**Hand-over after the visit to the offshore survey customer**

They inspect cables, foundations and pipelines at wind farms, and a support ship for every pass costs too much. They want a hybrid underwater glider: it sinks and rises on its wings between sites with no propulsion running, because their recordings need quiet water, and then runs level along a cable under power.

What they need:

- Working depth 200 m (20 bar), IP68, in salt water for weeks at a time.
- Three weeks on one charge, with the survey sensors on for a tenth of the time.
- About 0.3 m/s gliding, and 0.5 m/s level under power.
- 2 kg of survey payload in the bow, looking down. Their sensor heads fix with two M4 screws 22 mm apart; the largest is 48 mm across and 46 mm high.
- At most 75 kg, for the davit on their workboat. At most 2.3 m across in the water. For the van it must go into a crate of 2.6 x 0.5 x 0.5 m.
- A wave may push up under one wing with 100 N, 600 mm out from the centreline, while it lies at the surface.
- It reports its position by satellite from flat water, also where the water is 6 kg/m³ lighter than where it was trimmed.
- If the controller dies, or it sinks too deep, it comes up by itself.
- Charging, data transfer and fine trimming on deck, without opening anything that keeps the sea out.

We would build twelve a year. Build cost should stay under €45,000 without the customer's sensors, with no more than €8,000 for dedicated tooling.

We are a small marine instrument builder with our own mills, lathes and assembly bench. Within reach are foundries, a composites shop, plastics and rubber moulders, sheet-metal and welding shops, printing bureaus, gear cutters, coaters and board assemblers.

## Design

## What 75 kg and 2.6 m leave for the hull

A glider must weigh what it displaces, so the mass limit is a volume limit. A hull 220 mm across and 1,591 mm long over its caps displaces 60.5 l. With about 6 l of wet parts that is 66.5 x 1.025 = 68 kg.

A 250 mm hull of that length displaces 78 l, or 80 kg: too heavy. A 180 mm hull with the same 60.5 l is 2.38 m long, and with nose and tail the glider passes 3.1 m. So it is 220 mm.

Load cases:

- 2 MPa of sea pressure, which puts 2 x π/4 x 220² = 76 kN on each end.
- 100 N under a wing, 600 mm out.
- The glider standing on end, nose up or down.

## Sinking, steering and running level

| Question | Chosen | Rejected | Why it loses |
|---|---|---|---|
| Changing volume | Oil pumped into an outside bladder | A ram that pushes sea water | On a 50 mm bore its screw carries 3.9 kN, and its seal runs in salt water |
| Steering | Battery rolls inside, fin fixed | Rudder | Needs a wet actuator or a moving seal at 20 bar |
| Level running | Bought ducted thruster, flooded motor | Motor inside, shaft through the cap | A turning seal at 20 bar |
| Pressure tube | Drawn aluminium | Wound carbon | Costs more, and much of the weight saved returns as ballast |
| Fairings | Printed nylon | Moulded laminate | Eight shapes need moulds; the €8,000 goes to the rubber tools |

## A tube that takes the sea's load alone

The wall is 6.35 mm. As a long tube it buckles at E/(4(1−ν²)) x (t/r)³ = 19,400 x (6.35/106.8)³ = 4.1 MPa, twice the working pressure. A 5 mm wall gives 1.95 MPa and fails. A tube as thin all round as at its flats would still reach 19,400 x (5.55/106.4)³ = 2.75 MPa. Hoop stress is 2 x 110/5.55 = 40 MPa at the flats for the wing pads, and 56 MPa at the key seats, where 3.9 mm is left and the rings' spigots back the wall.

Each end has a seal ring with two 3.5 mm O-rings, squeezed by about a fifth, and a bolted cap. The cap is 20 mm thick inside the ring: 1.25 x 2 x (86/20)² = 46 MPa. 6061-T6 yields at 240 MPa.

The tube shortens by (17.8 − 0.33 x 34.6)/69,000 x 1,515 = 0.14 mm at depth, and a chassis screwed solid to both rings would share the load. The aft ring is therefore screwed solid to the chassis, while the fore ring floats on shoulder screws with disc springs and a 2.5 mm gap. The 76 kN never reaches the chassis; it carries the springs' 4 x 210 N.

## Half a litre of oil

The piston uses 255 mm of its 300 mm stroke: 0.5 l, or 0.25 l each side of neutral, which is 2.5 N. At a 35° glide, 1.4 N drives it forward. With an assumed drag coefficient of 0.4 on 0.038 m² that gives about 0.4 m/s.

The pump moves 1.1 ml a turn. At 2 MPa it needs 0.35 N m, or 0.44 N m at 80% efficiency; the gearmotor gives 0.5 N m. At 470 rpm the half litre takes a minute. A normally closed valve then holds the oil without power, and a check valve keeps the sea off the relief valve.

## A battery that slides and rolls

Two 40 Ah packs ride on a rail along a hollow beam, and the beam turns in a ball bearing at each end. Two 30 Ah packs are fixed aft. Together: 140 Ah x 25.2 V = 3.5 kWh.

**Roll, ±90°.** The packs' centre lies 25 mm below the axis, so 8.3 kg needs 2 N m. A 2.5 N m worm gearmotor through 18:72 teeth gives about 9 N m. The 2 N m puts 37 N on an acetal tooth, some 6 MPa.

**Pitch, ±100 mm.** The sliding group is about 9.7 kg, or 95 N with the glider on end. A Tr12x3 screw at 0.5 N m gives about 300 N. Moved 100 mm, it shifts the centre of gravity by 9.7 x 100/68 = 14 mm. A 35° glide needs about 4.5 mm, if weight lies 6.4 mm under buoyancy.

Both worms hold without power. The rail alone guides the battery: the nut floats 0.75 mm each way, an Oldham coupling joins motor and screw, and a clamp collar keeps thrust off the coupling.

**Thruster.** At 0.5 m/s drag is about 2 N. The thruster is expected to give some 30 N.

## Wings that come off for the van

Each wing is a flat 4 mm plate in a nylon saddle, held by eight M4 screws. The wave stresses it to 100 x 409/619 = 66 MPa at the outer screw row, and the holes raise that at most threefold, to 198 MPa. A 3 mm plate could yield at its holes, and would bend more than twice as far.

No screw pierces the tube. The saddles screw to stainless pads bonded into flats on the tube. Each pad sees about 480 N, a peak below 1 MPa in the bond.

## Being heard, and coming home

The antenna sits in the fin's tip. The oil alone lifts too little, so the hull's own air fills a 0.7 l rubber sock in the tail. Doing that with oil would add 350 mm of piston stroke.

A burn wire releases a 1 kg weight, on a board and battery of its own. It acts when the controller's heartbeat stops, or at 24 bar. Net lift is 0.86 kg, still 0.56 kg with all the oil drawn in and the piston on its end stop. A 0.66 kg weight would leave 0.27 kg there, too little for water that is 6 kg/m³ lighter and takes 66.5 x 0.006 = 0.4 kg.

Against that smaller weight it costs one ballast plate and two shims, 0.29 kg in all. It also draws the balance 4 mm aft, even with five of the six trim discs in the nose. The battery makes up for that with 29 mm of its travel; a 35° glide takes 32 mm more, of 100 mm.

## Leads

The beam's three leads twist inside its hollow aft trunnion, in an acetal liner; the battery's two then follow it in a cable chain. Leads to the bow lie in a channel above the battery's sweep. The bow's wet sensors hang on two fused branches apart from the drives. A short hose joins air pump and valve.

## Made twelve at a time

| Pieces | Material | Process | What it asks of the shape |
|---|---|---|---|
| Hull tube | 6061, hard anodised, painted | Sawn, mouths ground, flats and key seats milled | Mouths opened to 208.2 mm, so that the drawn bore cleans up |
| Rings, caps, trunnions, reservoir | 6061 | Turned; reservoir honed | Round forms, few milled features |
| Wings, bulkheads, frames, battery plates | 6061 plate | Laser-cut, then drilled, bored or pocketed | Flat outlines |
| Trays | 5052 sheet | Laser-cut | Flat, clinched standoffs |
| Beam, bars, rods, channel, trough | 6061 stock | Sawn, drilled | Standard sections |
| Valve plate, brackets, reservoir cover | 6061 | Milled | Straight drillings |
| Fairings, fin, saddles, bladder guard | PA12 | Powder-printed | Tail split in two to fit the bed |
| Piston, liner, air plug; roll gear | Acetal | Turned; hobbed | Room for piston and gear to swell |
| Pinions | Brass | Turned, hobbed | Hub below the tooth root |
| Bladder, air sock | Nitrile | Compression-moulded | Core must come out of the mouth |
| Pads, bushes, spar, weights | 316 | Sawn, turned or laser-cut | Simple bar and plate |

Motors, pumps, valves, thruster, packs, rail, screw, bearings, seals and sensors are bought.

## Building and servicing

The beam with its battery is built first, then set between the bulkheads. Bays, trays and end frames follow. The aft ring goes on, the tube slides over acetal skids, and the fore ring closes it. The buoyancy engine is built on the fore cap and goes in with it; the aft cap follows. Tail, nose, fin and wings come last.

A hatch with a 100 x 100 mm opening gives access to main switch, service socket, wet plugs and the tail's trim discs. The nose discs need only the nose taken off. The zinc anodes are wear parts.

## Against the brief

| Target | Verdict |
|---|---|
| 200 m, IP68 | Buckling factor 2 calculated; the flats and seals are to be tested in a pressure tank |
| Three weeks | 3.5 kWh at an estimated 5 W is 29 days; three weeks allow 7 W, and the thruster's hours have yet to be counted against that; to be tested |
| 0.3 and 0.5 m/s | Estimates allow both; to be tested |
| 2 kg payload | Shelf holds it: 20 N at the farthest seat gives 20 x 91/331 = 5.5 MPa at the altimeter's screws, and PA12 breaks at some 45. The screw holes are 22 mm apart, and the altimeter's seat takes a head of 48 x 46 mm. Removing the wet discs offsets 0.52 kg in water; beyond that, ballast plates come out and the hull must be opened: partly missed. Before release, up to 2 − 0.52 = 1.48 kg of ballast, weighed in water, must move from those plates to removable pieces in the flooded nose, low under the bladder guard, so that the weight stays below the buoyancy; their shape and the trim have to be worked out |
| 75 kg | Met at 68 kg once drained. As it leaves the water, the flooded nose and tail hold some 10 kg more, and no more than 75 − 68 = 7 kg of it may be left when the glider hangs free. The nose empties through its sensor windows, the tail through two slots along the keel: 5,900 mm² together. Without the slots the tail could empty only round the drop weight, and not below the chute's rim. With the water 20 mm higher inside than outside, 0.6 x 0.0059 m² x 0.63 m/s = 2.2 l/s runs out, or half of that if the small air vents hold it back. At 0.05 m/s the hull takes 220/50 = 4.4 s to come out, so 4.8 l are gone and 73 kg hang on the davit. Those 2 kg to spare rest on the estimated 10 kg and the assumed 20 mm, so the limit isn't shown to be kept: flooded volume and outflow have to be worked out, and the slots enlarged if they fall short. It must be lifted slowly; faster, it may be missed. To be weighed on a stronger crane |
| 2.3 m across; crate | Met: 2,064 mm; 2,360 x 416 x 426 mm with wings off, for 2,600 x 500 x 500 mm |
| 100 N wave | Plate met for a single wave: at most 198 MPa at the holes, against 240. Its fatigue life over weeks of waves has to be worked out; saddles and bond to be tested |
| Satellite position | Antenna estimated 190 mm clear in the lighter water, but only after the thruster has brought the glider up and held it there while the sock fills; to be tested |
| Comes up by itself | Lift met by calculation, also with all the oil drawn in and the water 6 kg/m³ lighter: the drop weight's 0.86 kg in water, less 0.3 for the oil and 0.4 for the lighter water, leaves 0.16 kg. Release to be tested |
| Deck service | Met, except for the heavy payloads above |
| Weeks in salt water | Anodising and zincs; to be tested |
| €45,000; €8,000 tooling | Not costed: prices for parts, work and tools must be gathered and added up before release. Drawn tube, flat wings, printed shapes and only two rubber tools serve it |

Weak spots: in water more than about 4 kg/m³ lighter the oil's 0.26 kg no longer lifts the glider, and the thruster must drive it to the surface. At 12 kg/m³ the antenna has only some 40 mm left. The drop weight can't lift a hull that has taken in more than about 0.8 l, or 0.5 l with the oil drawn in, or 0.15 l if the water is 6 kg/m³ lighter as well. With the hull level, the leak probes get wet only at some 0.5 l, so they must be set lower. The small distance between weight and buoyancy makes careful trimming necessary. The removable ballast pieces in the nose aren't in the model yet.

design.py (build123d, millimetres) builds the pieces and their assembly, and ends with product, the parts list, where each made piece names the folder of its shop programs. Its other words: bodies: what moves as one, the first standing still; joins: how the copies of a body hold; joints: a tree, each at 0 in the pose drawn; stops: copies that meet at the end of a range; couples: gears, screws, belts and cables; cables: drawn only; order: each copy with the way it comes from, and how far; show: about six seconds of the product at work; yearly: how many are made in a year; spec: the ratings, loads, sizes and flows of such a product; drives: what moves each axis; tools: tool points with their payload; balances: it walks, flies, swims or balances; unit: two parts of one bought reducer or screw. Part 1 of 4:

FILE: design.py
"""Hybrid underwater glider: oil buoyancy engine, a battery that slides and rolls, and a ducted thruster."""

import math

from build123d import *


# Stations run forward (x) from the middle of the wing root; heights (z) count from the hull's axis.

# Pressure hull
HULL_D, HULL_AFT, HULL_FORE = 220, -665, 850
HULL_R = AXIS = HULL_D / 2
HULL_L = HULL_FORE - HULL_AFT
HULL_WALL, HULL_BORE, HULL_LAND, LAND_RAMP = 6.35, 208.2, 27, 2  # 1/4 inch wall; 0.45 a side is ground off both mouths, to clean up the drawn bore, and the lands are hard anodised
HULL_LEAD = (1.2, 2.1)  # a ground bevel of 30 degrees, 1 mm wider at its mouth than the mounted O-rings
RING_W, CAP_RIM = 28, 10
EDGE_BREAK = 0.5  # on the cut edges of caps and wings that a hand meets
SPIGOT_D, SPIGOT_L, SPIGOT_LEAD = 208, 27.5, (1.4, 4)
RING_BORE, LIP_BORE, LIP_T, LIP_HOLE_D = 172, 148, 6, 6.4
RING_RELIEF = (185, -20, 16)  # lightens the ring between its lip and the cap's pilot: bore and both ends
SEAL_CORD, GLAND_D, GLAND_W, GLANDS = 3.5, 202.6, 4.8, (6, 16)  # ISO 3601 radial glands
HULL_SEAL_D, FACE_SEAL_D, FACE_GLAND_DEEP = 200, 178, 2.7
PILOT_D, PILOT_L = 171.8, 10
COLLAR_D, COLLAR_BORE, COLLAR_L = 194, 180, 28  # carries a fairing
CAP_SCREW_R, CAP_SCREW_SUNK, LIP_SCREW_R = 103, 5.5, 79.5
CAP_SCREW_ANGLES = (15, 75, 135, 195, 255, 325)  # one is out of step, so that a cap fits one way only
KEY, KEY_REACH, KEY_SCREW_AT, KEY_FLOOR, KEY_PLAY = (28, 10, 3), 12, 9, 108, 0.1  # clocks the tube, and with it the wings, to each ring
KEY_ANGLE, RING_KEY_ANGLE = 315, 90  # on the hull, rising from the port side, and on the ring itself
AFT_TURN, FORE_TURN = 180 - KEY_ANGLE - RING_KEY_ANGLE, KEY_ANGLE - RING_KEY_ANGLE
PRY_SLOT = (18, 10, 2.5)  # two in each ring's shoulder, to lever it out of the tube
RING_THREAD, LONG_THREAD, SHORT_THREAD, SEAT_LEAD = 14, 12, 10, 0.5  # blind threads and lead-in chamfers
FORE_PORT_R, AFT_PORT_R, PORT_THREAD = 78, 66, 10  # M10 x 1.5 bulkhead ports
FORE_PORT_ANGLES = {"camera": 20, "compass": 135, "altimeter": 160, "anode": 200, "probe": 325}
AFT_PORT_ANGLES = {"antenna": 116, "switch": 148, "service": 180, "release": 212, "thruster": 244,  # these five face the hatch
                   "anode": 296, "overdepth": 328, "depth": 32, "vent": 64}
WET_PLUG = (10, 45)  # a miniature wet-mate plug on its socket
FORE_FACE, AFT_FACE = HULL_FORE + RING_W + CAP_RIM, HULL_AFT - RING_W - CAP_RIM

# Fairings: (distance from the cap, radius)
NOSE_ROWS = [(0, 110), (28, 108), (62, 103), (102, 93.5), (140, 82), (178, 68), (215, 50.5), (240, 35), (255, 22), (263, 10.5), (266, 0)]
TAIL_ROWS = [(0, 110), (25, 109), (60, 106), (110, 97.5), (172, 85), (227, 72.5), (285, 58), (337, 42.5), (375, 27.5), (394, 16), (402, 7), (404, 0)]
SKIN, RIM_BORE, RIM_L = 3, 194.6, 30
FAIRING_SCREW_AT, FAIRING_SCREW_SEAT, FAIRING_SCREW_HOLE = 19, 103, 9
FAIRING_SCREW_ANGLES = (90, 255)  # the lower one is off the keel, so that a fairing fits one way only
NOSE_VENTS, VENT_D = (84, 185), 7
TAIL_SEAM = 285  # the tail is longer than the powder bed, so its tip is a piece of its own
TAIL_GAP = 0.5  # lets the air out of the flooded tail while it lies level
TAIL_VENT_Z, TAIL_VENT_L = 16, 30  # lets it out at the tip, the highest place when the glider dives
TAIL_DRAINS, DRAIN_W = [(58, 30), (195, 90)], 24  # slots along the keel, before and behind the chute, empty the tail as the glider is lifted: middle and length
HATCH_AT, HATCH, HATCH_LEDGE, HATCH_WALL = 84, (132, 110), (16, 5), 9  # on the port side: a hand reaches switch, plugs and trim discs
HATCH_PULL, HATCH_PULL_D = (54, 32), 20  # over the switch's knob: a finger lifts the hatch out by it, and it floods the tail
TIP_SPIGOT_D, TIP_SPIGOT_L, PRINT_PLAY = 100, 15, 0.3
ARM_W, ARM_LOW, ARM_TOP, ARM_END, ARM_EDGE = 46, -56, -46, -1186, 4
ARM_SCALLOP = (-1148, 30, 9)  # station, half length and width of the hollow in each upper edge
DUCT_WAY = [(-1141, -41), (-1040, -31)]  # ends of the rib that covers the thruster's lead
RIB_D, RIB_BORE = 15, WET_PLUG[0] + 1
PLUG_GROOVE = 1.5  # along the arm, so that the thruster's plug lines up with the rib's bore

# Fin: NACA 0012
FIN_X, FIN_CHORD, FIN_THICK, FIN_SPAR_AT, FIN_ROOT, FIN_H = -882, 138, 0.12, 0.3, 93, 223
FIN_HOLE_D, STUB_BLEND = 8, 9
FIN_HOLE_DEEP = 108
FIN_PEG_X, FIN_PEG = -50, (7, 8)
ANTENNA_X, ANTENNA_D, ANTENNA_L, ANTENNA_COVER = -28, 8, 60, 4  # in the fin's tip: at the surface its foot stands 150 to 220 clear of the water, and 50 over the spar
ANTENNA_Z = FIN_ROOT + FIN_H - ANTENNA_COVER - ANTENNA_L
SPAR_D, SPAR_L, SPAR_STUD, SPAR_RELIEF, SPAR_TOMMY = 12, 160, 11, (4.6, 2), (4, 135)

# Tail frame: (distance from the cap, height)
FRAME_T, FRAME_EAR, FRAME_EAR_Z, FRAME_TOP, FRAME_BAY, FRAME_HEEL = 12, 10, 52, 40, -10, -30
FRAME_OUTLINE = [(0, -62), (FRAME_EAR, -62), (FRAME_EAR, -42), (40, -42), (70, FRAME_BAY), (160, FRAME_BAY), (260, FRAME_HEEL), (306, FRAME_HEEL), (306, 5),
                 (205, FRAME_TOP), (FRAME_EAR, FRAME_TOP), (FRAME_EAR, 62), (0, 62)]
FRAME_WINDOWS, FRAME_ANODE = [(40, 4, 38), (145, 15, 26), (266, -4, 22)], (75, 15)  # the anode guards the threads that carry spar and trim discs
FRAME_NOTCH = (24, 30)  # under the fin's stub: the antenna's plug comes down into it until it is clear of the skin
WEIGHT_AT, WEIGHT_D, WEIGHT_H, WEIGHT_SLOT, RELEASE_H, TIP_SCREW_AT = 110, 55, 53, 3, 24, 296
CHUTE_BORE, CHUTE_TOP = 58, -36  # guides the weight out of the tail, however steep the dive

# Air bladder: a sock of 0.7 l in the starboard half of the flooded tail. At the surface it is filled from the hull's air, and lifts fin and antenna clear
AIR_PORT, AIR_WAY, AIR_NIPPLE_L, AIR_STUDS, AIR_VALVE_STUD_L = (50, 12), 3, 20, (10, 20), 9  # nipple and valve share one port of the aft cap
AIR_PLUG_D, AIR_PLUG_L, AIR_SHOULDER, AIR_BEAD = 78, 22, 3, (0.6, 4)  # the bead keeps the clipped sock on
AIR_BOSS, AIR_PLUG_THREAD = (22, 12), 22  # with the nipple it holds the plug clear of the cap's collar and fittings
SOCK_WALL, SOCK_NECK, SOCK_TAPER, SOCK_TIP_D = 2, 75, 115, 52  # it follows the cone, and stays straight along the tail frame
SOCK_RIB = (3, 1.5)  # keeps a way open for the air while the sea presses the sock flat
CLIP_W, CLIP_T, CLIP_GRIP = 9, 0.7, 0.3  # DIN 3017
AIR_VALVE, AIR_PUMP, BARB = (18, 30), (27, 58), (4, 8)  # diameter and length
AIR_PUMP_AT, AIR_PUMP_PITCH, AIR_PUMP_FOOT, AIR_PUMP_THREAD = (18, 12), 36, 2, 8
SOCK_D, CLIP_AT = AIR_PLUG_D + 2 * SOCK_WALL, (AIR_SHOULDER + AIR_PLUG_L - AIR_BEAD[1]) / 2

# Thruster
DUCT_X, DUCT_D, DUCT_BORE, DUCT_L, POD_D, POD_NOSE = -1156, 80, 70, 44, 30, 17
DUCT_BAND, DUCT_STEP = 12, 0.8  # the raised band round the outlet
FOOT_X, FOOT_L, FOOT_W = -1168, 24, 26
FOOT_PITCH = 14

# Wings and saddles
WING_T, ROOT_CHORD, TIP_CHORD, HALF_SPAN, TIP_TRAIL = 4, 250, 155, 1032, -190
WING_IN, WING_PLAY = 135, 0.25  # the screws draw the slot's jaws onto the wing
WING_CLIP = 15  # off the root's leading corner, so that a wing can't go in upside down
WING_ANODE, WING_ANODE_STUD = (0, 171.5), 9.5  # under the saddle, screwed into the wing
SADDLE_L, SADDLE_OUT, SADDLE_T, SADDLE_H, SADDLE_R = 270, 208, 16, 140, 119
SADDLE_BLEND, SADDLE_CORNER, SADDLE_EDGE = 18, 14, 3
WING_BOLTS = [(x, y) for y in (152, 191) for x in (-75, -25, 25, 75)]
PAD_SCREWS, PAD_ANGLE, PAD_SCREW_R = (-70, 0, 70), 29, 118.6
PAD_L, PAD_W, PAD_T, PAD_FLAT, BOND = 160, 15, 6, 109.2, 0.2  # stainless like their screws and bushes, and bonded into anodised flats, so that no metal joins them to the hull
PAD_TOP = PAD_FLAT + BOND + PAD_T
BUSH_D, BUSH_FLANGE = 8, (12, 1.6)  # stands on the pad and takes the screw's pull off the nylon
INSERT_L = 5

# Chassis
DISC_D, END_FRAME_T, BULKHEAD_T, BAY_L = 203, 8, 10, 380
SKID, SKID_STEM, SKID_HOLE, SKID_ANGLES = (7, 1.2), (4.08, 6), (4, 8), range(0, 360, 60)  # acetal buttons keep the discs off the tube's seal lands
CONTACT_ANGLE, CONTACT_STUD = 90, 10  # bonds the tube to the rings, the caps and their anodes
FRAME_LUG, PLUG_ENTRY = (53.5, -13, 27), 6  # inner edge, foot and top of the lugs for the sockets; leads enter a plug that far from its end
SOCKET_Y, SOCKET_THREAD, SOCKET_PLUG, SOCKET_HEAD = 64, (16, 1.5), (14, 32), 5
COAX_AT, COAX_THREAD, COAX_PLUG = (62, 19), (8, 1), (6.5, 22)
BAR, BAR_Y, BAR_Z, BAR_HOLES = 10, 86, 40, (50, 190, 330)
ROD_D, ROD_R, END_THREAD = 10, 96, 15
CHANNEL, CHANNEL_Z, CHANNEL_PLAY, CHANNEL_THREAD = (25, 10, 2), 90.5, 0.3, 6  # carries the trunk leads over the battery's sweep
LEAK_Z = -92
WINDOW_D, WINDOW_R, AFT_WINDOWS, FORE_WINDOWS = 44, 58, (30, 90, 150, 210, 330), (122, 182, 335)
FORE_GAP = 2.5  # the aft ring is screwed solid to the chassis (4 N m); the fore ring floats, so that the sea's 76 kN goes through the tube alone
SHOULDER, SHOULDER_HEAD, SHOULDER_THREAD = (6, 16), (10, 4.5), 9.5  # ISO 7379 with an M5 thread, tightened onto the end frame with 2 N m
DISC_SPRING, DISC_SPRINGS = (12, 6.2, 0.5, 0.85), 11  # DIN 2093: outside, bore, thickness, free height; a stack stands on its rim and presses the fore ring home with 210 N
STACK_FREE, STACK_L = DISC_SPRINGS * DISC_SPRING[3], SHOULDER[1] - FORE_GAP - LIP_T
CHASSIS_AFT, CHASSIS_FORE = HULL_AFT + SPIGOT_L, HULL_FORE - SPIGOT_L - FORE_GAP
AFT_BAY = CHASSIS_AFT + END_FRAME_T
AFT_WALL = AFT_BAY + BAY_L + BULKHEAD_T
FORE_BAY = CHASSIS_FORE - END_FRAME_T - BAY_L
FORE_WALL = FORE_BAY - BULKHEAD_T
ROD_L = FORE_WALL - AFT_WALL
CHANNEL_L = ROD_L + 2 * BULKHEAD_T

# Roll axis
ROLL_RANGE = 90
ROLL_BEARING, ROLL_SHOULDER = (25, 37, 7), 33  # 6805
ROLL_SEAT, ROLL_FLOAT = ROLL_BEARING[1] - 0.02, 1  # N7; the fore journal floats
BEAM, BEAM_WALL, BEAM_CORNER, BEAM_PORT = 30, 4, 3, (-165, 16)
JOURNAL_D, JOURNAL_L, ABUT_D, ABUT_L, FLANGE_D, FLANGE_L = 24.98, 9, 28.5, 2, 40, 8  # trunnion
PLUG, PLUG_L, PLUG_CORNER, PLUG_SCREW_AT, TRUNNION_BORE = 21.7, 30, 3, 20, 13
LINER_D, LINER_BORE, LINER_FLANGE = 13.06, 11, (18, 2)  # pressed into the aft trunnion, where the leads twist
MODULE, GEAR_TEETH, PINION_TEETH, BACKLASH, GEAR_W, PINION_W = 1.5, 72, 18, 0.2, 10, 12
HUB_D, HUB_L, SHAFT_D, SHAFT_PLAY, SHAFT_FLAT = 20, 8, 8, 0.03, 3
STOP_R, STOP_D, STOP_SEAT, STOP_L, STOP_SLOT, STOP_ANGLE = 36, 8, 7.98, 28, 9, 92  # hard stop
ROLL_MOTOR_ANGLE, ENCODER_ANGLE, PINION_TURNS = 235, 30, (285, 40)
WORM_BOX, WORM_NOSE, WORM_HOLES = (58, 40, 36), 20, [(x, y) for x in (-11, 29) for y in (-14, 14)]  # 5840 worm gearmotor
DRIVE_PILOT, ROLL_SHAFT_L, PITCH_SHAFT_L, ENCODER_D, ENCODER_L, SMALL_PCD = 12, 31, 20, 36, 34, 28
GEAR_BORE, LINER_L = PLUG + 0.1, JOURNAL_L + ABUT_L + FLANGE_L + PLUG_L
CENTRES = MODULE * (GEAR_TEETH + PINION_TEETH) / 2
BEAM_AFT = AFT_WALL + ABUT_L + FLANGE_L
GEAR_FACE = FORE_WALL - ABUT_L - FLANGE_L
BEAM_L = GEAR_FACE - GEAR_W - BEAM_AFT

# Pitch axis
PITCH_RANGE, OVERRUN, BATTERY_X = 100, 2, 125  # the limit switches trip halfway through the overrun
PITCH_STOP = PITCH_RANGE + OVERRUN
RAIL, RAIL_L, RAIL_PITCH, RAIL_HOLES, RAIL_USED = (15, 10), 510, 40, 13, (0, 1, 3, 5, 7, 9, 11, 12)  # MGN15
BLOCK, BLOCK_HOLES, BLOCK_PITCH = (42, 32, 16), (20, 25), 80  # MGN15C
CARRIAGE_W, CARRIAGE_T, CARRIAGE_SCREW_Y, BLOCK_THREAD = 36, 8, 8, 4
LEAD_D, LEAD, LEAD_Y, LEAD_Z, LEAD_STUB, LEAD_FLAT = 12, 3, -35, 38, 27, 7  # Tr12x3; the flat ends at the thrust collar
NUT_D, NUT_L, NUT_FLANGE, NUT_PCD = 22, 30, (44, 4.8), 31
NUT_FLOAT = 0.75  # each way across the screw: the nut follows the screw, and the rail alone guides the battery
NUT_SHOULDER, NUT_SHOULDER_HEAD, NUT_SHOULDER_THREAD = (5, 5), (9, 4), 8  # M4 shoulder screws, tightened onto the battery plate with 1 N m, leave the flange free
LEAD_BEARING = (8, 16, 5)  # F688
LEAD_SEAT = LEAD_BEARING[1] - 0.01  # M7
BRACKET_T, LEG_Y, LEG_LOW, LEG_HOLES, NOTCH_PLAY = 10, 23, -13, (-6.5, 6.5), 0.3
BRACKET_TOP = 58
BEARING_BRACKET = [(LEG_Y, LEG_LOW), (LEG_Y, 14), (50, 26), (50, BRACKET_TOP), (-50, BRACKET_TOP), (-50, 26), (-LEG_Y, 14), (-LEG_Y, LEG_LOW)]
MOTOR_BRACKET = [(LEG_Y, LEG_LOW), (LEG_Y, 30), (6, 60), (-54, 60), (-54, 16), (-LEG_Y, 14), (-LEG_Y, LEG_LOW)]
POST, POST_L, LIMIT_SWITCH, SWITCH_GAP = (17, 50), 10, (0, 49), 1
MOUNT_AT, MOUNT_H, MOUNT_REACH = (-40, 10), 11, -12.5  # tie mount on the carriage
CHAIN, CHAIN_WAY, CHAIN_PITCH, CHAIN_R = (10, 15), (7, 10), 16.7, 38  # a cable chain on its side, over the battery: outside, inside, link and bend
CHAIN_FOOT, CHAIN_SCREWS, CHAIN_THREAD, ANCHOR_LINKS, DRIVER_LINKS = 3, (26, -14), 9, 6, 2  # its ends, on bracket and battery plate
TROUGH, TROUGH_PLAY = (25, 15, 2), 0.5  # an angle under the chain's standing run
TROUGH_Y, CHAIN_Z = CHAIN_R + CHAIN[0] / 2 + TROUGH_PLAY + TROUGH[2], BRACKET_TOP + TROUGH[2]
COUPLING_L, COUPLING_HUB_L, TONGUE = 22, 7.5, (5, 3)  # Oldham couplings in the pitch and pump drives, so that each shaft runs in its own bearings alone
COUPLING_DISC_BORE, COUPLING_FLOAT, TONGUE_PLAY = 11, 0.25, 0.04  # the disc slides clear of the shaft ends, and has end play against each hub
TONGUE_ANGLE = 45  # from the hub's set screw, so that both screws of a coupling lie in line
THRUST_D, THRUST_L, THRUST_NOSE = 22, 8, (10, 1)  # a clamp collar on the aft bearing's inner ring keeps the lead screw's pull off the coupling
THRUST_SLIT, THRUST_SCREW, THRUST_THREAD = 1, (3.5, 7.5, 3.5), 6  # the seat of its M3 screw, which is of class 12.9 and tightened with 2 N m
COUPLING_SCREWS = COUPLING_HUB_L / 2, COUPLING_L - COUPLING_HUB_L / 2

# Batteries: columns of 21700 cells as (y, lowest z, count)
CELL_R, CELL_PITCH, CELL_COLUMNS = 11, 21.6, [(14.5, -73.2, 3), (33.2, -62.4, 4), (51.9, -51.6, 4), (70.6, -19.2, 3)]
PACK_L, PACK_SOCKET, POCKET_DEEP, POCKET_PLAY = 290, (57, 34), 7, 0.5  # the pockets take the rigid end caps and the ends of the cells
PLATE_R, PLATE_TOP, PLATE_T, PLATE_WINDOW = 88.5, 57, 12, (35, -16.5, 27)
CRADLE_TOP, TIE_RODS, TIE_ROD_L = 42, [(0, -41), (0, -62)], 320
FIXED_X, FIXED_PACK_L, CRADLE_ROD_L = -402, 218, 290
BATTERY_L = PACK_L + 2 * (PLATE_T - POCKET_DEEP)
BATTERY_AFT, BATTERY_FORE = BATTERY_X - BATTERY_L / 2, BATTERY_X + BATTERY_L / 2
CARRIAGE_Z, CARRIAGE_L = BEAM / 2 + BLOCK[2], BATTERY_L - 2 * PLATE_T
AFT_BRACKET, FORE_BRACKET = BATTERY_AFT - PITCH_STOP - POST_L - BRACKET_T, BATTERY_FORE + PITCH_STOP + POST_L
TROUGH_L = FORE_BRACKET + BRACKET_T - AFT_BRACKET
THRUST_X = AFT_BRACKET - 1 - THRUST_L
PITCH_COUPLING = THRUST_X - COUPLING_L
PITCH_MOTOR = PITCH_COUPLING - 2 - BRACKET_T
CRADLE_AFT, CRADLE_FORE = (FIXED_X + s * (FIXED_PACK_L / 2 + PLATE_T - POCKET_DEEP) for s in (-1, 1))

# Buoyancy engine
VALVE_PLATE, VALVE_PLATE_R = (104, 132, 50), 71
VALVE_PLATE_SCREWS = [(y, z) for y in (-43, 43) for z in (-10, 25)]
TANK_Z, TANK_D, TANK_BORE, TANK_SEAT, TANK_LEAD, STROKE, STROKE_SPARE = 32, 60, 50, 4, (0.8, 2.5), 300, 22.5
TANK_SEAL, PORT_SEAL, SMALL_GLAND = 53, 9, (2.8, 1.5)  # 2 mm O-rings and their groove
PISTON_D, PISTON_L, PISTON_WAIST = 49.5, 30, (49, 14)  # the acetal stays free in its bore when it is hot and swollen
PISTON_SEAL, PISTON_GLAND = (44, 3), (44.8, 4)  # a light squeeze, for little drag, yet more than the piston can stand off centre
COVER, COVER_T, COVER_CORNER, COVER_SPIGOT, TANK_ROD_PITCH, TANK_ROD_L = 62, 8, 6, 3, 50, 354
COVER_SPIGOT_D, COVER_VENT_D, COVER_VENTS = 49.9, 3, [(-21, 0), (21, 0)]
PUMP_Z, PUMP_CHAMBER, PUMP_NOSE, PUMP_FLANGE, PUMP_PITCH = -35, (28, 24), (8, 38), (44, 8), 32
VALVE_Y, VALVE_THREAD, VALVE_STUD_L, VALVE_ROOM, VALVE_NOSE = 36, (14, 1.5, 12), 10, (12.5, 22), (8, 38)  # cartridge cavities
VALVE_SEAT, CAVITY_LEAD = (0.9, 3.4), (0.7, 2)  # ISO 6149 seat of 15 degrees and 15.8 across; lead-ins of 20 degrees for the other O-rings
CHECK_D, CHECK_GRIP, CHECK_SEAT, OUTLET_Y = 8, 0.03, (7, 18), 23  # the check valve lies between relief valve and bladder, so the sea can't open the relief
GALLERY_D, GALLERY_L, LOW_GALLERY, HIGH_GALLERY, GALLERY_THREAD, OIL_WAY = 9, 92, 17, 39, (10, 10), 5  # DIN 908 M10 x 1 plugs
SPACER, MOTOR_PLATE_T, PUMP_MOTOR, PUMP_MOTOR_PILOT = (8, 4.5, 34), 5, (36, 100), 22
PUMP_SHAFT_L, PUMP_MOTOR_SHAFT_L = 14, 22
BLADDER_BORE, BLADDER_H, BLADDER_WALL, BLADDER_CORNER, BLADDER_FLANGE, SQUEEZE = 100, 80, 2, 25, (118, 3), 0.6
GUARD_BORE, GUARD_H, GUARD_FLANGE, GUARD_SCREW_R = 108, 90, (138, 8), 63.5
SHELF_Z, SHELF_T, SHELF_END, SHELF_W, SHELF_RIB = -16, 6, 228, (84, 40), 10
ALTIMETER, CAMERA, SENSOR_PITCH = (120, 48, 46), (172, 34, 38), 22  # distance from the cap, diameter, height
COMPASS = (211, 34, 18)  # likewise: 370 from the nearest motor and 700 from the moving battery
PROBE, PROBE_STUD_L, PROBE_TAIL, PROBE_INLET = (14, 27), 15, (8, 18), 15.5  # its cell stands inside the nose, in the stream from an inlet in the belly
PROBE_SEAT, PROBE_LUG = 80, (22, 8)  # on the bladder guard, in line with the probe's gland: distance from the cap, width and thickness
TANK_SEAT_D, TANK_GLAND, PORT_GLAND = TANK_D + 0.1, TANK_SEAL - 0.8, PORT_SEAL - 0.8
CAP_INSIDE, AFT_INSIDE = HULL_FORE + RING_W - PILOT_L, HULL_AFT - RING_W + PILOT_L
ENGINE_FACE = CAP_INSIDE - VALVE_PLATE[2]
TANK_L = STROKE + PISTON_L + COVER_SPIGOT
TANK_AFT = ENGINE_FACE + TANK_SEAT - TANK_L
PISTON_X = ENGINE_FACE + TANK_SEAT - STROKE_SPARE - PISTON_L
PUMP_FACE = ENGINE_FACE - PUMP_FLANGE[1]
PUMP_MOTOR_X = PUMP_FACE - SPACER[2] - MOTOR_PLATE_T
PUMP_COUPLING = (PUMP_MOTOR_X + PUMP_MOTOR_SHAFT_L + PUMP_FACE - PUMP_SHAFT_L - COUPLING_L) / 2  # centred on the gap between the shafts

# Electronics: trays as (from x, to x), units as (length, width, height) and their middles
TRAY_T, TRAY_W, AFT_TRAY, FORE_TRAY, STANDOFF_D, STANDOFF_L = 2, 180, (-597, -257), (472, 640), 4.2, 8
BOARD_T, BOARD_EDGE = 1.6, 4
MAIN_BOARD, MAIN_PROP, DRIVE_BOARD, RELEASE_BOARD = (160, 90), (16, 12), (70, 50), (44, 70)
COMPUTER, MODEM, RESERVE, SPEED_CONTROL = (100, 70, 20), (60, 40, 12), (38, 70, 19), (34, 64, 12)
MAIN_AT, PITCH_AT, MODEM_AT, SPEED_AT = (-475, 0), (-345, -36), (-350, 36), (-578, -48)
RELEASE_AT, RESERVE_AT, LOCATOR_AT = (-281, -38), (-281, 38), (-576, 44)  # the locator's battery hangs under the tray
ROLL_AT, BUOYANCY_AT, COMPUTER_AT = (513, -48), (603, -48), (556, 38)
TRAY_WAYS, TRAY_WAY_D = [(FIXED_X, -PACK_SOCKET[0]), (FIXED_X, PACK_SOCKET[0]), (-578, 0)], 18  # for the leads of the fixed packs and of the beam
MAIN_SOCKETS = {"starboard pack": (70, -22), "moving pack": (70, 0), "port pack": (70, 22), "thruster": (-70, -24), "charge": (-52, 24),
                "pitch bus": (26, -37), "trunk": (26, 37), "switch": (-34, 38), "heartbeat": (-20, 38), "depth": (-3, 38),
                "throttle": (-34, -38), "leak": (-20, -38), "console": (0, -38), "modem": (8, 22),
                "payload": (65, 37), "sensors": (64, -37), "air": (-74, 2)}
DRIVE_SOCKETS = {"bus in": (-28, 0), "bus out": (28, 0), "motor": (-16, -18), "valve": (16, -18), "sensor": (-12, 19), "switches": (12, 19)}
RELEASE_SOCKETS = {"battery": (0, 30), "arm": (-16, 18), "overdepth": (-16, 2), "heartbeat": (-16, -16), "burn": (0, -29)}
AFT_TRAY_Z, FORE_TRAY_Z = BAR_Z + BAR / 2, -BAR_Z - BAR / 2 - TRAY_T

# Ballast: plates of 250 g in the bilge, on either end frame, set once for each build; discs of 80 g and shims of 20 g (in water) at both wet ends, set for each site and payload
TRIM_R, TRIM_TOP, TRIM_T, TRIM_NOTCH, TRIM_COUNT, TRIM_HOLE = 100, -62, 8, 16, 9, 6  # the notch clears the leak probe
TRIM_RODS, TRIM_ROD_L = [(-28, -80), (28, -80)], 120
TRIM_D, DISC_T, SHIM_T, AFT_DISCS, FORE_DISCS, SHIMS = 50, 6, 1.5, 1, 5, 1
AFT_TRIM, FORE_TRIM_Z, TRIM_BOSS, TRIM_STUD_L = (115, 20), 42, (14, 10), 60  # studs in the tail frame and the bladder guard

# ISO metric threads: pitch, clearance hole, socket head (diameter, height), countersunk head diameter
PITCH = {3: 0.5, 4: 0.7, 5: 0.8, 6: 1, 8: 1.25, 10: 1.5}
CLEAR = {3: 3.4, 4: 4.5, 5: 5.5, 10: 10.5}
HEAD = {3: (5.5, 3), 4: (7, 4), 5: (8.5, 5)}
SUNK_HEAD = {4: 8.96, 5: 11.2}

ON = (Align.CENTER, Align.CENTER, Align.MIN)
UNDER = (Align.CENTER, Align.CENTER, Align.MAX)


def polar(r, angle):
    return r * math.cos(math.radians(angle)), r * math.sin(math.radians(angle))


def circle_of(r, count, start=0):
    return [polar(r, start + 360 * k / count) for k in range(count)]


def corners(a, b, at=(0, 0)):
    return [(at[0] + i * a / 2, at[1] + j * b / 2) for i in (-1, 1) for j in (-1, 1)]


def around(centre, points):
    return [(centre[0] + a, centre[1] + b) for a, b in points]


def fixings(size, at=(0, 0), count=4):
    """Screw holes of a board or unit: its four corners, or two on a diagonal."""
    holes = corners(size[0] - 2 * BOARD_EDGE, size[1] - 2 * BOARD_EDGE, at)
    return holes if count == 4 else holes[::3]


def cap_screws(turn=0):
    return [polar(CAP_SCREW_R, angle + turn) for angle in CAP_SCREW_ANGLES]


LIP_HOLES, LIP_SCREWS, GUARD_SCREWS = circle_of(LIP_SCREW_R, 4), circle_of(LIP_SCREW_R, 4, FORE_TURN), circle_of(GUARD_SCREW_R, 6)
FRAME_SOCKETS, COAX_HOLE = [(-SOCKET_Y, 0), (SOCKET_Y, 0)], (-COAX_AT[0], COAX_AT[1])
PAD_ANGLES = [side + s * PAD_ANGLE for side in (0, 180) for s in (-1, 1)]
OUTLET = OUTLET_Y, PUMP_Z
FORE_PORTS = {name: polar(FORE_PORT_R, angle) for name, angle in FORE_PORT_ANGLES.items()}
AFT_PORTS = {"air": AIR_PORT, **{name: polar(AFT_PORT_R, angle) for name, angle in AFT_PORT_ANGLES.items()}}
AIR_PUMP_HOLES = [(0, -AIR_PUMP_PITCH / 2), (0, AIR_PUMP_PITCH / 2)]
AIR_PUMP_SCREWS = around(AIR_PUMP_AT, AIR_PUMP_HOLES)
FRAME_SCREWS = [(0, -FRAME_EAR_Z), (0, FRAME_EAR_Z)]
BARS, RODS = corners(2 * BAR_Y, 2 * BAR_Z), circle_of(ROD_R, 4, 45)
ROLL_MOTOR, ENCODER = polar(CENTRES, ROLL_MOTOR_ANGLE), polar(CENTRES, ENCODER_ANGLE)
ROLL_MOTOR_SCREWS, ENCODER_HOLES, PUMP_MOTOR_HOLES = around(ROLL_MOTOR, WORM_HOLES), circle_of(SMALL_PCD / 2, 3, 90), circle_of(SMALL_PCD / 2, 4)
ENCODER_SCREWS = around(ENCODER, ENCODER_HOLES)
LEAD_AT = LEAD_Y, LEAD_Z
NUT_WAY, NUT_WAYS = NUT_D + 2 * NUT_FLOAT, [LEAD_AT, (-LEAD_Y, LEAD_Z)]  # two, as the fore plate is turned about
NUT_HOLE_D = NUT_SHOULDER[0] + 2 * NUT_FLOAT
PITCH_MOTOR_SCREWS, NUT_HOLES = around(LEAD_AT, WORM_HOLES), circle_of(NUT_PCD / 2, 4, 45)
CARRIAGE_SCREWS = [(y, CARRIAGE_Z + CARRIAGE_T / 2) for y in (-CARRIAGE_SCREW_Y, CARRIAGE_SCREW_Y)]
BLOCKS = (-BLOCK_PITCH, 0, BLOCK_PITCH)
BLOCK_SCREWS = [p for x in BLOCKS for p in corners(*BLOCK_HOLES, (x, 0))]
RAIL_SCREWS = [BATTERY_X + (k - RAIL_HOLES // 2) * RAIL_PITCH for k in RAIL_USED]
LEG_SCREWS = [x + BRACKET_T / 2 for x in (PITCH_MOTOR, AFT_BRACKET)]
PLUG_SCREWS = [BEAM_AFT + PLUG_SCREW_AT, GEAR_FACE - PLUG_SCREW_AT]
TANK_RODS, PUMP_SCREWS = corners(TANK_ROD_PITCH, TANK_ROD_PITCH, (0, TANK_Z)), corners(PUMP_PITCH, PUMP_PITCH, (0, PUMP_Z))
VALVES = [(-VALVE_Y, PUMP_Z), (VALVE_Y, PUMP_Z)]
FOOT_SCREWS = corners(FOOT_PITCH, FOOT_PITCH, (FOOT_X, 0))
SENSOR_SCREWS = [(s[0], y) for s in (ALTIMETER, CAMERA, COMPASS) for y in (-SENSOR_PITCH / 2, SENSOR_PITCH / 2)]
AFT_TRAY_SCREWS = [(AFT_BAY + s, y) for s in BAR_HOLES for y in (-BAR_Y, BAR_Y)]
FORE_TRAY_SCREWS = [(FORE_BAY + s, y) for s in BAR_HOLES[:2] for y in (-BAR_Y, BAR_Y)]
AFT_STANDOFFS = [*fixings(MAIN_BOARD, MAIN_AT), *around(MAIN_AT, [MAIN_PROP]), *fixings(DRIVE_BOARD, PITCH_AT), *fixings(RELEASE_BOARD, RELEASE_AT),
                 *fixings(MODEM, MODEM_AT, 2), *fixings(RESERVE, RESERVE_AT, 2), *fixings(SPEED_CONTROL, SPEED_AT, 2)]
LOCATOR_STANDOFFS = around(LOCATOR_AT, [(x, -y) for x, y in fixings(RESERVE, count=2)])
FORE_STANDOFFS = fixings(DRIVE_BOARD, ROLL_AT) + fixings(DRIVE_BOARD, BUOYANCY_AT) + fixings(COMPUTER, COMPUTER_AT)


# Features. Holes start on the current workplane and run against its normal.

def bore(d, depth):
    Cylinder(d / 2, depth, align=UNDER, mode=Mode.SUBTRACT)


def tapped(d, depth):
    """A blind thread, drilled three pitches deeper."""
    bore(d, depth)
    bore(d - PITCH[d], depth + 3 * PITCH[d])


def countersink(d):
    Cone(d / 2, SUNK_HEAD[d] / 2, (SUNK_HEAD[d] - d) / 2, align=UNDER, mode=Mode.SUBTRACT)


def lead_in(d, flare, depth):
    Cone(d / 2, d / 2 + flare, depth, align=UNDER, mode=Mode.SUBTRACT)


def face_at(origin, normal):
    return Plane(origin, z_dir=normal).location


def on_rim(r, angle, z):
    """A place on a round piece, looking outward, with its x along the piece's axis."""
    return Plane((*polar(r, angle), z), (0, 0, 1), (*polar(1, angle), 0)).location


def radial(x, r, angle):
    """A place on the hull, looking outward; the angle rises from the port side."""
    return Plane((x, *polar(r, angle)), (1, 0, 0), (0, *polar(1, angle))).location


def level(z, points=((0, 0),), flipped=False):
    """Places on the face at height z; flipped for a face that looks down."""
    return Locations(*[Location((a, b, z), (180 * flipped, 0, 0)) for a, b in points])


def turned(profile):
    """Half section (r, z) of a round piece."""
    with BuildSketch(Plane.XZ) as section:
        with BuildLine():
            Polyline(profile, close=True)
        make_face()
    return section.sketch


def outline(points, radius=0):
    with BuildSketch() as shape:
        with BuildLine():
            Polyline(points, close=True)
        make_face()
        if radius:
            fillet(shape.vertices(), radius)
    return shape.sketch


def groove(z, at, inner_d, width, depth, flipped=False):
    """The ring of a face seal's groove."""
    with BuildSketch(Plane.XY.offset(z if flipped else z - depth)) as ring:
        with Locations(at):
            Circle(inner_d / 2 + width)
            Circle(inner_d / 2, mode=Mode.SUBTRACT)
    extrude(ring.sketch, depth, mode=Mode.SUBTRACT)


def hexagon(across, z, height, mode=Mode.ADD):
    with BuildSketch(Plane.XY.offset(z)) as flats:
        RegularPolygon(across / 2, 6, major_radius=False)
    extrude(flats.sketch, height, mode=mode)


# Pressure hull

def key_seat(angle, z, reach):
    """A round-ended seat that runs in from the face at z."""
    with BuildSketch(Plane(on_rim(KEY_FLOOR, angle, z))) as seat:
        SlotOverall(2 * (reach + KEY_PLAY), KEY[1] + 2 * KEY_PLAY)
    extrude(seat.sketch, KEY[2], mode=Mode.SUBTRACT)


def hull_mouth():
    """Lead-in, seal land, and the ramp back to the tube's own bore."""
    r = HULL_BORE / 2
    return [(r + HULL_LEAD[0], 0), (r, HULL_LEAD[1]), (r, HULL_LAND), (HULL_R - HULL_WALL, HULL_LAND + LAND_RAMP)]


def make_hull_tube():
    with BuildPart() as tube:
        revolve(turned([(HULL_R, 0), *hull_mouth(), *[(r, HULL_L - z) for r, z in hull_mouth()[::-1]], (HULL_R, HULL_L)]), Axis.Z)
        for z in (0, HULL_L):
            key_seat(KEY_ANGLE, z, KEY_REACH + 1)
        with Locations(*[on_rim(PAD_FLAT, angle, -HULL_AFT) for angle in PAD_ANGLES]):
            Box(PAD_L + 1, 2 * PAD_W, PAD_T, align=ON, mode=Mode.SUBTRACT)
    return tube.part


def key_shape():
    with BuildSketch() as shape:
        with Locations((KEY[0] / 2 - KEY_REACH - KEY_SCREW_AT, 0)):
            SlotOverall(*KEY[:2])
    return shape.sketch


def make_index_key():
    with BuildPart() as key:
        extrude(key_shape(), KEY[2])
        with level(KEY[2]):
            bore(CLEAR[4], KEY[2])
            countersink(4)
    return key.part


def ring_profile():
    r, root, (relief, start, end) = SPIGOT_D / 2, GLAND_D / 2, RING_RELIEF
    glands = [p for z in GLANDS[::-1] for p in ((r, -z - GLAND_W), (root, -z - GLAND_W), (root, -z), (r, -z))]
    return [(LIP_BORE / 2, -SPIGOT_L), (r - SPIGOT_LEAD[0], -SPIGOT_L), (r, SPIGOT_LEAD[1] - SPIGOT_L), *glands, (r, 0), (HULL_R, 0), (HULL_R, RING_W),
            (RING_BORE / 2 + 1, RING_W), (RING_BORE / 2, RING_W - 1), (RING_BORE / 2, end), (relief / 2, end), (relief / 2, start), (RING_BORE / 2, start),
            (RING_BORE / 2, LIP_T - SPIGOT_L), (LIP_BORE / 2, LIP_T - SPIGOT_L)]


def make_seal_ring():
    with BuildPart() as ring:
        revolve(turned(ring_profile()), Axis.Z)
        groove(RING_W, (0, 0), FACE_SEAL_D, GLAND_W, FACE_GLAND_DEEP)
        with level(RING_W, cap_screws()):
            tapped(5, RING_THREAD)
        with level(LIP_T - SPIGOT_L, LIP_HOLES):
            bore(LIP_HOLE_D, LIP_T)
        with BuildSketch():
            with Locations((-HULL_R, 0), (HULL_R, 0)):
                SlotOverall(*PRY_SLOT[:2], rotation=90)
        extrude(amount=PRY_SLOT[2], mode=Mode.SUBTRACT)
        key_seat(RING_KEY_ANGLE, 0, KEY[0] - KEY_REACH)
        with Locations(on_rim(KEY_FLOOR, RING_KEY_ANGLE, KEY_SCREW_AT)):
            tapped(4, SHORT_THREAD)
    return ring.part


def cap_blank(turn):
    """Rim, pilot, fairing collar and their screw holes: the same on both caps."""
    top = CAP_RIM + COLLAR_L
    with BuildPart() as cap:
        revolve(turned([(0, -PILOT_L), (PILOT_D / 2 - 1, -PILOT_L), (PILOT_D / 2, 1 - PILOT_L), (PILOT_D / 2, 0), (HULL_R, 0), (HULL_R, CAP_RIM), (COLLAR_D / 2, CAP_RIM),
                        (COLLAR_D / 2, top - 1), (COLLAR_D / 2 - 1, top), (COLLAR_BORE / 2, top), (COLLAR_BORE / 2, CAP_RIM), (0, CAP_RIM)]), Axis.Z)
        rounds = cap.edges().filter_by(GeomType.CIRCLE).group_by(SortBy.RADIUS)
        chamfer([*rounds.group(HULL_R), rounds.group(COLLAR_BORE / 2).sort_by(Axis.Z)[-1]], EDGE_BREAK)
        with level(CAP_RIM, cap_screws(turn)):
            bore(CLEAR[5], CAP_RIM)
            bore(HEAD[5][0] + 1, CAP_SCREW_SUNK)
        with Locations(*[on_rim(COLLAR_D / 2, angle, CAP_RIM + FAIRING_SCREW_AT) for angle in FAIRING_SCREW_ANGLES]):
            bore(4, 10)
    return cap.part

def make_fore_cap():
    with BuildPart() as cap:
        add(cap_blank(FORE_TURN))
        with level(CAP_RIM, [p for name, p in FORE_PORTS.items() if name != "anode"]):
            bore(PORT_THREAD, CAP_RIM + PILOT_L)
        with level(CAP_RIM, [FORE_PORTS["anode"]]):
            tapped(5, SHORT_THREAD)
        with level(CAP_RIM, GUARD_SCREWS):
            tapped(4, SHORT_THREAD)
        with level(CAP_RIM, [OUTLET]):  # oil way to the bladder
            bore(OIL_WAY, CAP_RIM + PILOT_L)
        with level(-PILOT_L, VALVE_PLATE_SCREWS, flipped=True):
            tapped(5, LONG_THREAD)
    return cap.part


def make_aft_cap():
    with BuildPart() as cap:
        add(cap_blank(AFT_TURN))
        with level(CAP_RIM, [p for name, p in AFT_PORTS.items() if name != "anode"]):
            bore(PORT_THREAD, CAP_RIM + PILOT_L)
        with level(CAP_RIM, [AFT_PORTS["anode"]]):
            tapped(5, SHORT_THREAD)
        with level(CAP_RIM, FRAME_SCREWS):
            tapped(5, LONG_THREAD)
        with level(-PILOT_L, AIR_PUMP_SCREWS, flipped=True):
            tapped(3, AIR_PUMP_THREAD)
    return cap.part


# Fairings, fin and tail. They are built along x from the cap's face, the tail's with x running aft.

def skin_line(rows):
    return Edge.make_spline([Vector(*row) for row in rows], [Vector(1, 0), Vector(0, -1)], scale=False)


def ogive(rows, wall=0):
    """The solid under a fairing's skin, or the room that a wall leaves in it."""
    curve = skin_line(rows)
    if wall:
        steps = [1 - (1 - k / 16) ** 1.8 for k in range(17)]
        curve = Edge.make_spline([curve @ s + (curve % s).cross(Vector(0, 0, 1)) * wall for s in steps], [Vector(1, 0), Vector(0, -1)], scale=False)
    with BuildPart() as body:
        with BuildSketch():
            with BuildLine():
                add(curve)
                Polyline(curve @ 1, (0, 0), curve @ 0)
            make_face()
        revolve(axis=Axis.X)
    return body.part


def sleeve(profile):
    """A solid about x from (x, r) points."""
    with BuildPart() as body:
        revolve(outline(profile), Axis.X)
    return body.part


def fairing_room(rows, *end):
    """The flooded inside: a thick rim on the cap's collar, then the even wall."""
    r = RIM_BORE / 2
    with BuildPart() as room:
        add(ogive(rows, SKIN))
        add(sleeve([(0, 0), (0, r + 1), (1, r), (RIM_L, r), (RIM_L + 15, HULL_R), *(end or [(500, HULL_R), (500, 0)])]), mode=Mode.INTERSECT)
    return room.part


def fairing_screws():
    with Locations(*[radial(FAIRING_SCREW_AT, HULL_R, angle) for angle in FAIRING_SCREW_ANGLES]):
        bore(FAIRING_SCREW_HOLE, HULL_R - FAIRING_SCREW_SEAT)
        bore(CLEAR[4], 15)


def make_nose_fairing():
    with BuildPart() as nose:
        add(ogive(NOSE_ROWS))
        add(fairing_room(NOSE_ROWS), mode=Mode.SUBTRACT)
        fairing_screws()
        with level(HULL_R, [(x, 0) for x in NOSE_VENTS]):
            bore(VENT_D, HULL_R)
        for x, d, _ in (ALTIMETER, CAMERA):  # sensor windows in the belly
            with level(-HULL_R, [(x, 0)], flipped=True):
                bore(d + 4, HULL_R)
        with Locations(face_at((NOSE_ROWS[-1][0], *FORE_PORTS["probe"]), (1, 0, 0))):  # leads the stream onto the conductivity cell
            bore(PROBE_INLET, NOSE_ROWS[-1][0] - PROBE_SEAT)
    return nose.part


def half_thickness(u):
    """Of the NACA four-digit section, at that share of its chord."""
    return 5 * FIN_THICK * FIN_CHORD * (0.2969 * u ** 0.5 - 0.126 * u - 0.3516 * u ** 2 + 0.2843 * u ** 3 - 0.097 * u ** 4)


def aerofoil():
    """The fin's section about the spar, nose toward +x."""
    stations = [(1 - math.cos(k * math.pi / 10)) / 2 for k in range(11)]
    side = [((FIN_SPAR_AT - u) * FIN_CHORD, half_thickness(u)) for u in stations]
    with BuildSketch() as section:
        with BuildLine():
            skin = Spline(side[::-1] + [(x, -y) for x, y in side[1:]])
            Line(skin @ 1, skin @ 0)
        make_face()
    return section.sketch


def tail_point(x):
    return skin_line(TAIL_ROWS).find_intersection_points(Axis((x, 0, 0), (0, 1, 0)))[0]


def stub_blend():
    """The hollow fillet between cone and fin stub, from a step beside the spar to the trailing edge."""
    with BuildPart() as blend:
        for u, size in ((FIN_SPAR_AT, STUB_BLEND), (0.55, STUB_BLEND), (0.8, STUB_BLEND), (0.99, STUB_BLEND / 2)):
            x, r, _ = tail_point(AFT_FACE - FIN_X + (u - FIN_SPAR_AT) * FIN_CHORD)
            wall, toe = half_thickness(u) - 0.3, half_thickness(u) + size
            foot = math.sqrt(r ** 2 - toe ** 2) - 0.3
            with BuildSketch(Plane.YZ.offset(x)):
                with BuildLine():
                    Polyline((-toe, foot), (-toe, foot - 1), (toe, foot - 1), (toe, foot))
                    RadiusArc((toe, foot), (wall, r + size), 2 * size)
                    Line((wall, r + size), (-wall, r + size))
                    RadiusArc((-wall, r + size), (-toe, foot), 2 * size)
                make_face()
        loft()
    return blend.part


def hatch_prism(longer=0, taller=0):
    with BuildPart() as prism:
        with BuildSketch(Plane.XZ):
            with Locations((HATCH_AT, 0)):
                RectangleRounded(HATCH[0] + 2 * longer, HATCH[1] + 2 * taller, 12 + taller)
        extrude(amount=HULL_R + 1)
    return prism.part


def hatch_screws():
    """Two places on the skin, looking outward."""
    line = skin_line(TAIL_ROWS)
    points = [tail_point(HATCH_AT + s * (HATCH[0] - HATCH_LEDGE[0]) / 2) for s in (-1, 1)]
    return [face_at((p.X, -p.Y, 0), (-line.tangent_at(p).Y, -line.tangent_at(p).X, 0)) for p in points]


def make_hatch():
    with BuildPart() as hatch:
        add(ogive(TAIL_ROWS) & hatch_prism())
        add(ogive(TAIL_ROWS, SKIN), mode=Mode.SUBTRACT)
        with Locations(*hatch_screws()):
            countersink(4)
            bore(CLEAR[4], HATCH_WALL)
        with Locations(face_at((HATCH_PULL[0], -HULL_R, HATCH_PULL[1]), (0, -1, 0))):
            bore(HATCH_PULL_D, HULL_R)
    return hatch.part


def make_tail_fairing():
    spar, neck = AFT_FACE - FIN_X, TAIL_SEAM - TIP_SPIGOT_L
    room = fairing_room(TAIL_ROWS, (neck - 60, HULL_R), (neck, TIP_SPIGOT_D / 2), (TAIL_SEAM + 1, TIP_SPIGOT_D / 2), (TAIL_SEAM + 1, 0))
    ledge = hatch_prism(5, 5) - Pos(0, HATCH_WALL, 0) * ogive(TAIL_ROWS)
    with BuildPart() as chute:
        with level(CHUTE_TOP, [(WEIGHT_AT, 0)]):
            Cylinder(CHUTE_BORE / 2 + SKIN, HULL_R, align=UNDER)
    with BuildPart() as tail:
        add(ogive(TAIL_ROWS))
        split(bisect_by=Plane.YZ.offset(TAIL_SEAM), keep=Keep.BOTTOM)
        extrude(Location((spar, 0, FRAME_TOP), (0, 0, 180)) * aerofoil(), FIN_ROOT - FRAME_TOP, dir=(0, 0, 1))  # the fin's stub
        add(stub_blend())
        add(room - ledge - chute.part, mode=Mode.SUBTRACT)
        split(bisect_by=Plane.YZ.offset(TAIL_GAP), keep=Keep.TOP)
        add(hatch_prism(2 * PRINT_PLAY, 2 * PRINT_PLAY) - ogive(TAIL_ROWS, SKIN), mode=Mode.SUBTRACT)
        add(hatch_prism(-HATCH_LEDGE[0], -HATCH_LEDGE[1]) - chute.part, mode=Mode.SUBTRACT)
        with Locations(*hatch_screws()):
            bore(5, 2 * HATCH_WALL)
        fairing_screws()
        for x, d in ((spar, SPAR_D), (spar - ANTENNA_X, WET_PLUG[0])):
            with level(FIN_ROOT, [(x, 0)]):
                bore(d + 2 * PRINT_PLAY, FIN_ROOT)
        with level(FIN_ROOT, [(spar - FIN_PEG_X, 0)]):  # keeps the fin in line
            Cylinder(FIN_PEG[0] / 2, FIN_PEG[1], align=ON)
        chamfer(tail.edges().filter_by(GeomType.CIRCLE).filter_by(lambda e: abs(e.arc_center.Z - FIN_ROOT - FIN_PEG[1]) < 0.01 and e.radius < FIN_PEG[0]), 1)
        with level(-HULL_R, [(WEIGHT_AT, 0)], flipped=True):  # the drop weight's way out
            bore(CHUTE_BORE, HULL_R)
        for x, length in TAIL_DRAINS:
            with BuildSketch(Plane.XY.offset(-HULL_R)):
                with Locations((x, 0)):
                    SlotOverall(length, DRAIN_W)
            extrude(amount=HULL_R / 2, mode=Mode.SUBTRACT)
    return tail.part


def scallop_tool(half, r):
    """A spindle along x."""
    with BuildPart() as spindle:
        with BuildSketch():
            with BuildLine():
                ThreePointArc((-2 * half, 0), (0, r), (2 * half, 0))
                Line((2 * half, 0), (-2 * half, 0))
            make_face()
        revolve(axis=Axis.X)
    return spindle.part


def make_tail_tip():
    r, start, end = TIP_SPIGOT_D / 2 - PRINT_PLAY, TAIL_SEAM - TIP_SPIGOT_L, AFT_FACE - ARM_END
    mouth, inside = (Vector(AFT_FACE - x, 0, z) for x, z in DUCT_WAY)
    rib = face_at(mouth, mouth - inside)
    with BuildPart() as tip:
        with BuildSketch(Plane.XY.offset(ARM_LOW)):  # the thruster's arm
            with Locations(((end + start) / 2 - 20, 0)):
                RectangleRounded(end - start + 40, ARM_W, ARM_W / 2 - 5)
        extrude(amount=ARM_TOP - ARM_LOW)
        fillet(tip.edges().filter_by(Plane.XY), ARM_EDGE)
        scallop, half, width = ARM_SCALLOP
        with level(ARM_TOP + width, [(AFT_FACE - scallop, s * (ARM_W / 2 + width)) for s in (-1, 1)]):
            add(scallop_tool(half, 2 * width), mode=Mode.SUBTRACT)
        with BuildSketch(Plane.XZ):  # web between arm and rib
            Polygon((inside.X, inside.Z), (inside.X, ARM_TOP - 2), (mouth.X - 1, ARM_TOP - 2), (mouth.X - 1, mouth.Z), align=None)
        extrude(amount=RIB_D / 2 - 1, both=True)
        with Locations(rib):
            Cylinder(RIB_D / 2, (mouth - inside).length, align=UNDER)
        add(ogive(TAIL_ROWS))
        split(bisect_by=Plane.YZ.offset(TAIL_SEAM), keep=Keep.TOP)
        add(sleeve([(start, 0), (start, r - 1), (start + 1, r), (TAIL_SEAM, r), (TAIL_SEAM, 0)]))
        add(ogive(TAIL_ROWS, SKIN) & sleeve([(0, 0), (0, r - 4), (TAIL_SEAM + 4, r - 4), (TAIL_SEAM + 24, r + 16), (500, r + 16), (500, 0)]), mode=Mode.SUBTRACT)
        with Locations(face_at((TAIL_ROWS[-1][0], 0, TAIL_VENT_Z), (1, 0, 0))):
            bore(VENT_D, TAIL_VENT_L)
        with level(FRAME_HEEL, [(TIP_SCREW_AT, 0)]):  # boss under the tail frame's heel
            Cylinder(9, FRAME_HEEL - ARM_LOW - 4, align=UNDER)
        with level(ARM_LOW - 4, [(TIP_SCREW_AT, 0)], flipped=True):
            bore(HEAD[5][0] + 1, 14)
            bore(CLEAR[5], 40)
        with Locations(rib):
            bore(RIB_BORE, (mouth - inside).length + 2)
        with Locations(face_at((end, 0, ARM_TOP - PLUG_GROOVE + WET_PLUG[0] / 2), (1, 0, 0))):
            bore(WET_PLUG[0], end - mouth.X + 2)
        with level(ARM_LOW, [(AFT_FACE - x, y) for x, y in FOOT_SCREWS], flipped=True):
            bore(HEAD[3][0] + 1, HEAD[3][1])
            bore(CLEAR[3], ARM_TOP - ARM_LOW)
    return tip.part


def make_fin():
    with BuildPart() as fin:
        extrude(aerofoil(), FIN_H, dir=(0, 0, 1))
        with level(FIN_H):
            bore(FIN_HOLE_D, FIN_HOLE_DEEP)
            bore(CLEAR[4], FIN_H)
        for x, d, depth in ((0, SPAR_D, FRAME_TOP + SPAR_L - FIN_ROOT + 1), (ANTENNA_X, ANTENNA_D, ANTENNA_Z - FIN_ROOT), (FIN_PEG_X, FIN_PEG[0], FIN_PEG[1] + 1)):
            with level(0, [(x, 0)], flipped=True):
                bore(d + 2 * PRINT_PLAY, depth)
        with level(FIN_H - ANTENNA_COVER, [(ANTENNA_X, 0)]):  # the antenna's bonded seat
            bore(ANTENNA_D + PRINT_PLAY, ANTENNA_L)
    return fin.part


def make_fin_spar():
    r, (neck, relief) = SPAR_D / 2, SPAR_RELIEF
    with BuildPart() as spar:
        revolve(turned([(0, -SPAR_STUD), (2.3, -SPAR_STUD), (3, 0.7 - SPAR_STUD), (3, -relief), (neck / 2, -relief), (neck / 2, 0), (r, 0),
                        (r, SPAR_L - 0.5), (r - 0.5, SPAR_L), (0, SPAR_L)]), Axis.Z)
        with level(SPAR_L):
            tapped(4, SHORT_THREAD)
        with Locations(face_at((r, 0, SPAR_TOMMY[1]), (1, 0, 0))):
            bore(SPAR_TOMMY[0], SPAR_D)
    return spar.part


def tail_frame_shape():
    (width, deep), antenna = FRAME_NOTCH, AFT_FACE - FIN_X - ANTENNA_X
    with BuildSketch() as shape:
        add(outline(FRAME_OUTLINE, 2))
        with Locations((antenna, FRAME_TOP)):
            SlotOverall(2 * deep, width, rotation=90, mode=Mode.SUBTRACT)
        fillet([v for v in shape.vertices() if abs(v.X - antenna) < width / 2 + 1 and v.Y > FRAME_TOP - deep / 2], 2)
        for x, z, d in FRAME_WINDOWS:
            with Locations((x, z)):
                Circle(d / 2, mode=Mode.SUBTRACT)
    return shape.sketch


def make_tail_frame():
    with BuildPart() as frame:
        extrude(tail_frame_shape(), FRAME_T, dir=(0, 0, 1))
        with Locations(*[face_at((0, z, FRAME_T / 2), (-1, 0, 0)) for _, z in FRAME_SCREWS]):
            bore(CLEAR[5], FRAME_EAR)
        with Locations(face_at((AFT_FACE - FIN_X, FRAME_TOP, FRAME_T / 2), (0, 1, 0)), face_at((WEIGHT_AT, FRAME_BAY, FRAME_T / 2), (0, -1, 0))):
            tapped(6, LONG_THREAD + 1)
        with Locations(face_at((TIP_SCREW_AT, FRAME_HEEL, FRAME_T / 2), (0, -1, 0))):
            tapped(5, LONG_THREAD)
        with level(FRAME_T, [AFT_TRIM, FRAME_ANODE]):
            bore(5, FRAME_T)
    return frame.part


def make_drop_weight():
    r = WEIGHT_D / 2
    with BuildPart() as weight:
        revolve(turned([(0, 0), (r - 2, 0), (r, 2), (r, WEIGHT_H - 2), (r - 2, WEIGHT_H), (0, WEIGHT_H)]), Axis.Z)
        with level(WEIGHT_H):
            tapped(6, LONG_THREAD)
        Box(WEIGHT_D + 2, WEIGHT_SLOT, WEIGHT_SLOT, align=ON, mode=Mode.SUBTRACT)  # for a screwdriver
    return weight.part


def make_air_plug():
    r, (bead, land), (boss, height) = AIR_PLUG_D / 2, AIR_BEAD, AIR_BOSS
    with BuildPart() as plug:
        revolve(turned([(0, 0), (SOCK_D / 2, 0), (SOCK_D / 2, AIR_SHOULDER), (r, AIR_SHOULDER), (r, AIR_PLUG_L - land), (r + bead, AIR_PLUG_L - land),
                        (r + bead, AIR_PLUG_L - 2), (r + bead - 2, AIR_PLUG_L), (0, AIR_PLUG_L)]), Axis.Z)
        Cylinder(boss / 2, height, align=UNDER)
        with level(-height, flipped=True):
            tapped(PORT_THREAD, AIR_PLUG_THREAD)
            bore(AIR_WAY, height + AIR_PLUG_L)
    return plug.part


def sock(wall=0):
    """The room in the air bladder, or that room with a wall round it. Its straight side lies toward -x."""
    r, tip = AIR_PLUG_D / 2 + wall, SOCK_TIP_D / 2 + wall
    with BuildPart() as body:
        Cylinder(r, SOCK_NECK, align=ON)
        for z, radius in ((SOCK_NECK, r), (SOCK_NECK + SOCK_TAPER, tip)):
            with BuildSketch(Plane.XY.offset(z)):
                with Locations((radius - r, 0)):
                    Circle(radius)
        loft()
        with level(SOCK_NECK + SOCK_TAPER, [(tip - r, 0)]):
            Sphere(tip, arc_size1=0, align=ON)
    return body.part


def air_room():
    (width, height), start = SOCK_RIB, AIR_PLUG_L - AIR_SHOULDER + 1
    with BuildPart() as room:
        add(sock())
        with level(start, [(-AIR_PLUG_D / 2, 0)]):
            Box(2 * height, width, SOCK_NECK + SOCK_TAPER + SOCK_TIP_D / 2 - start, align=ON, mode=Mode.SUBTRACT)
    return room.part
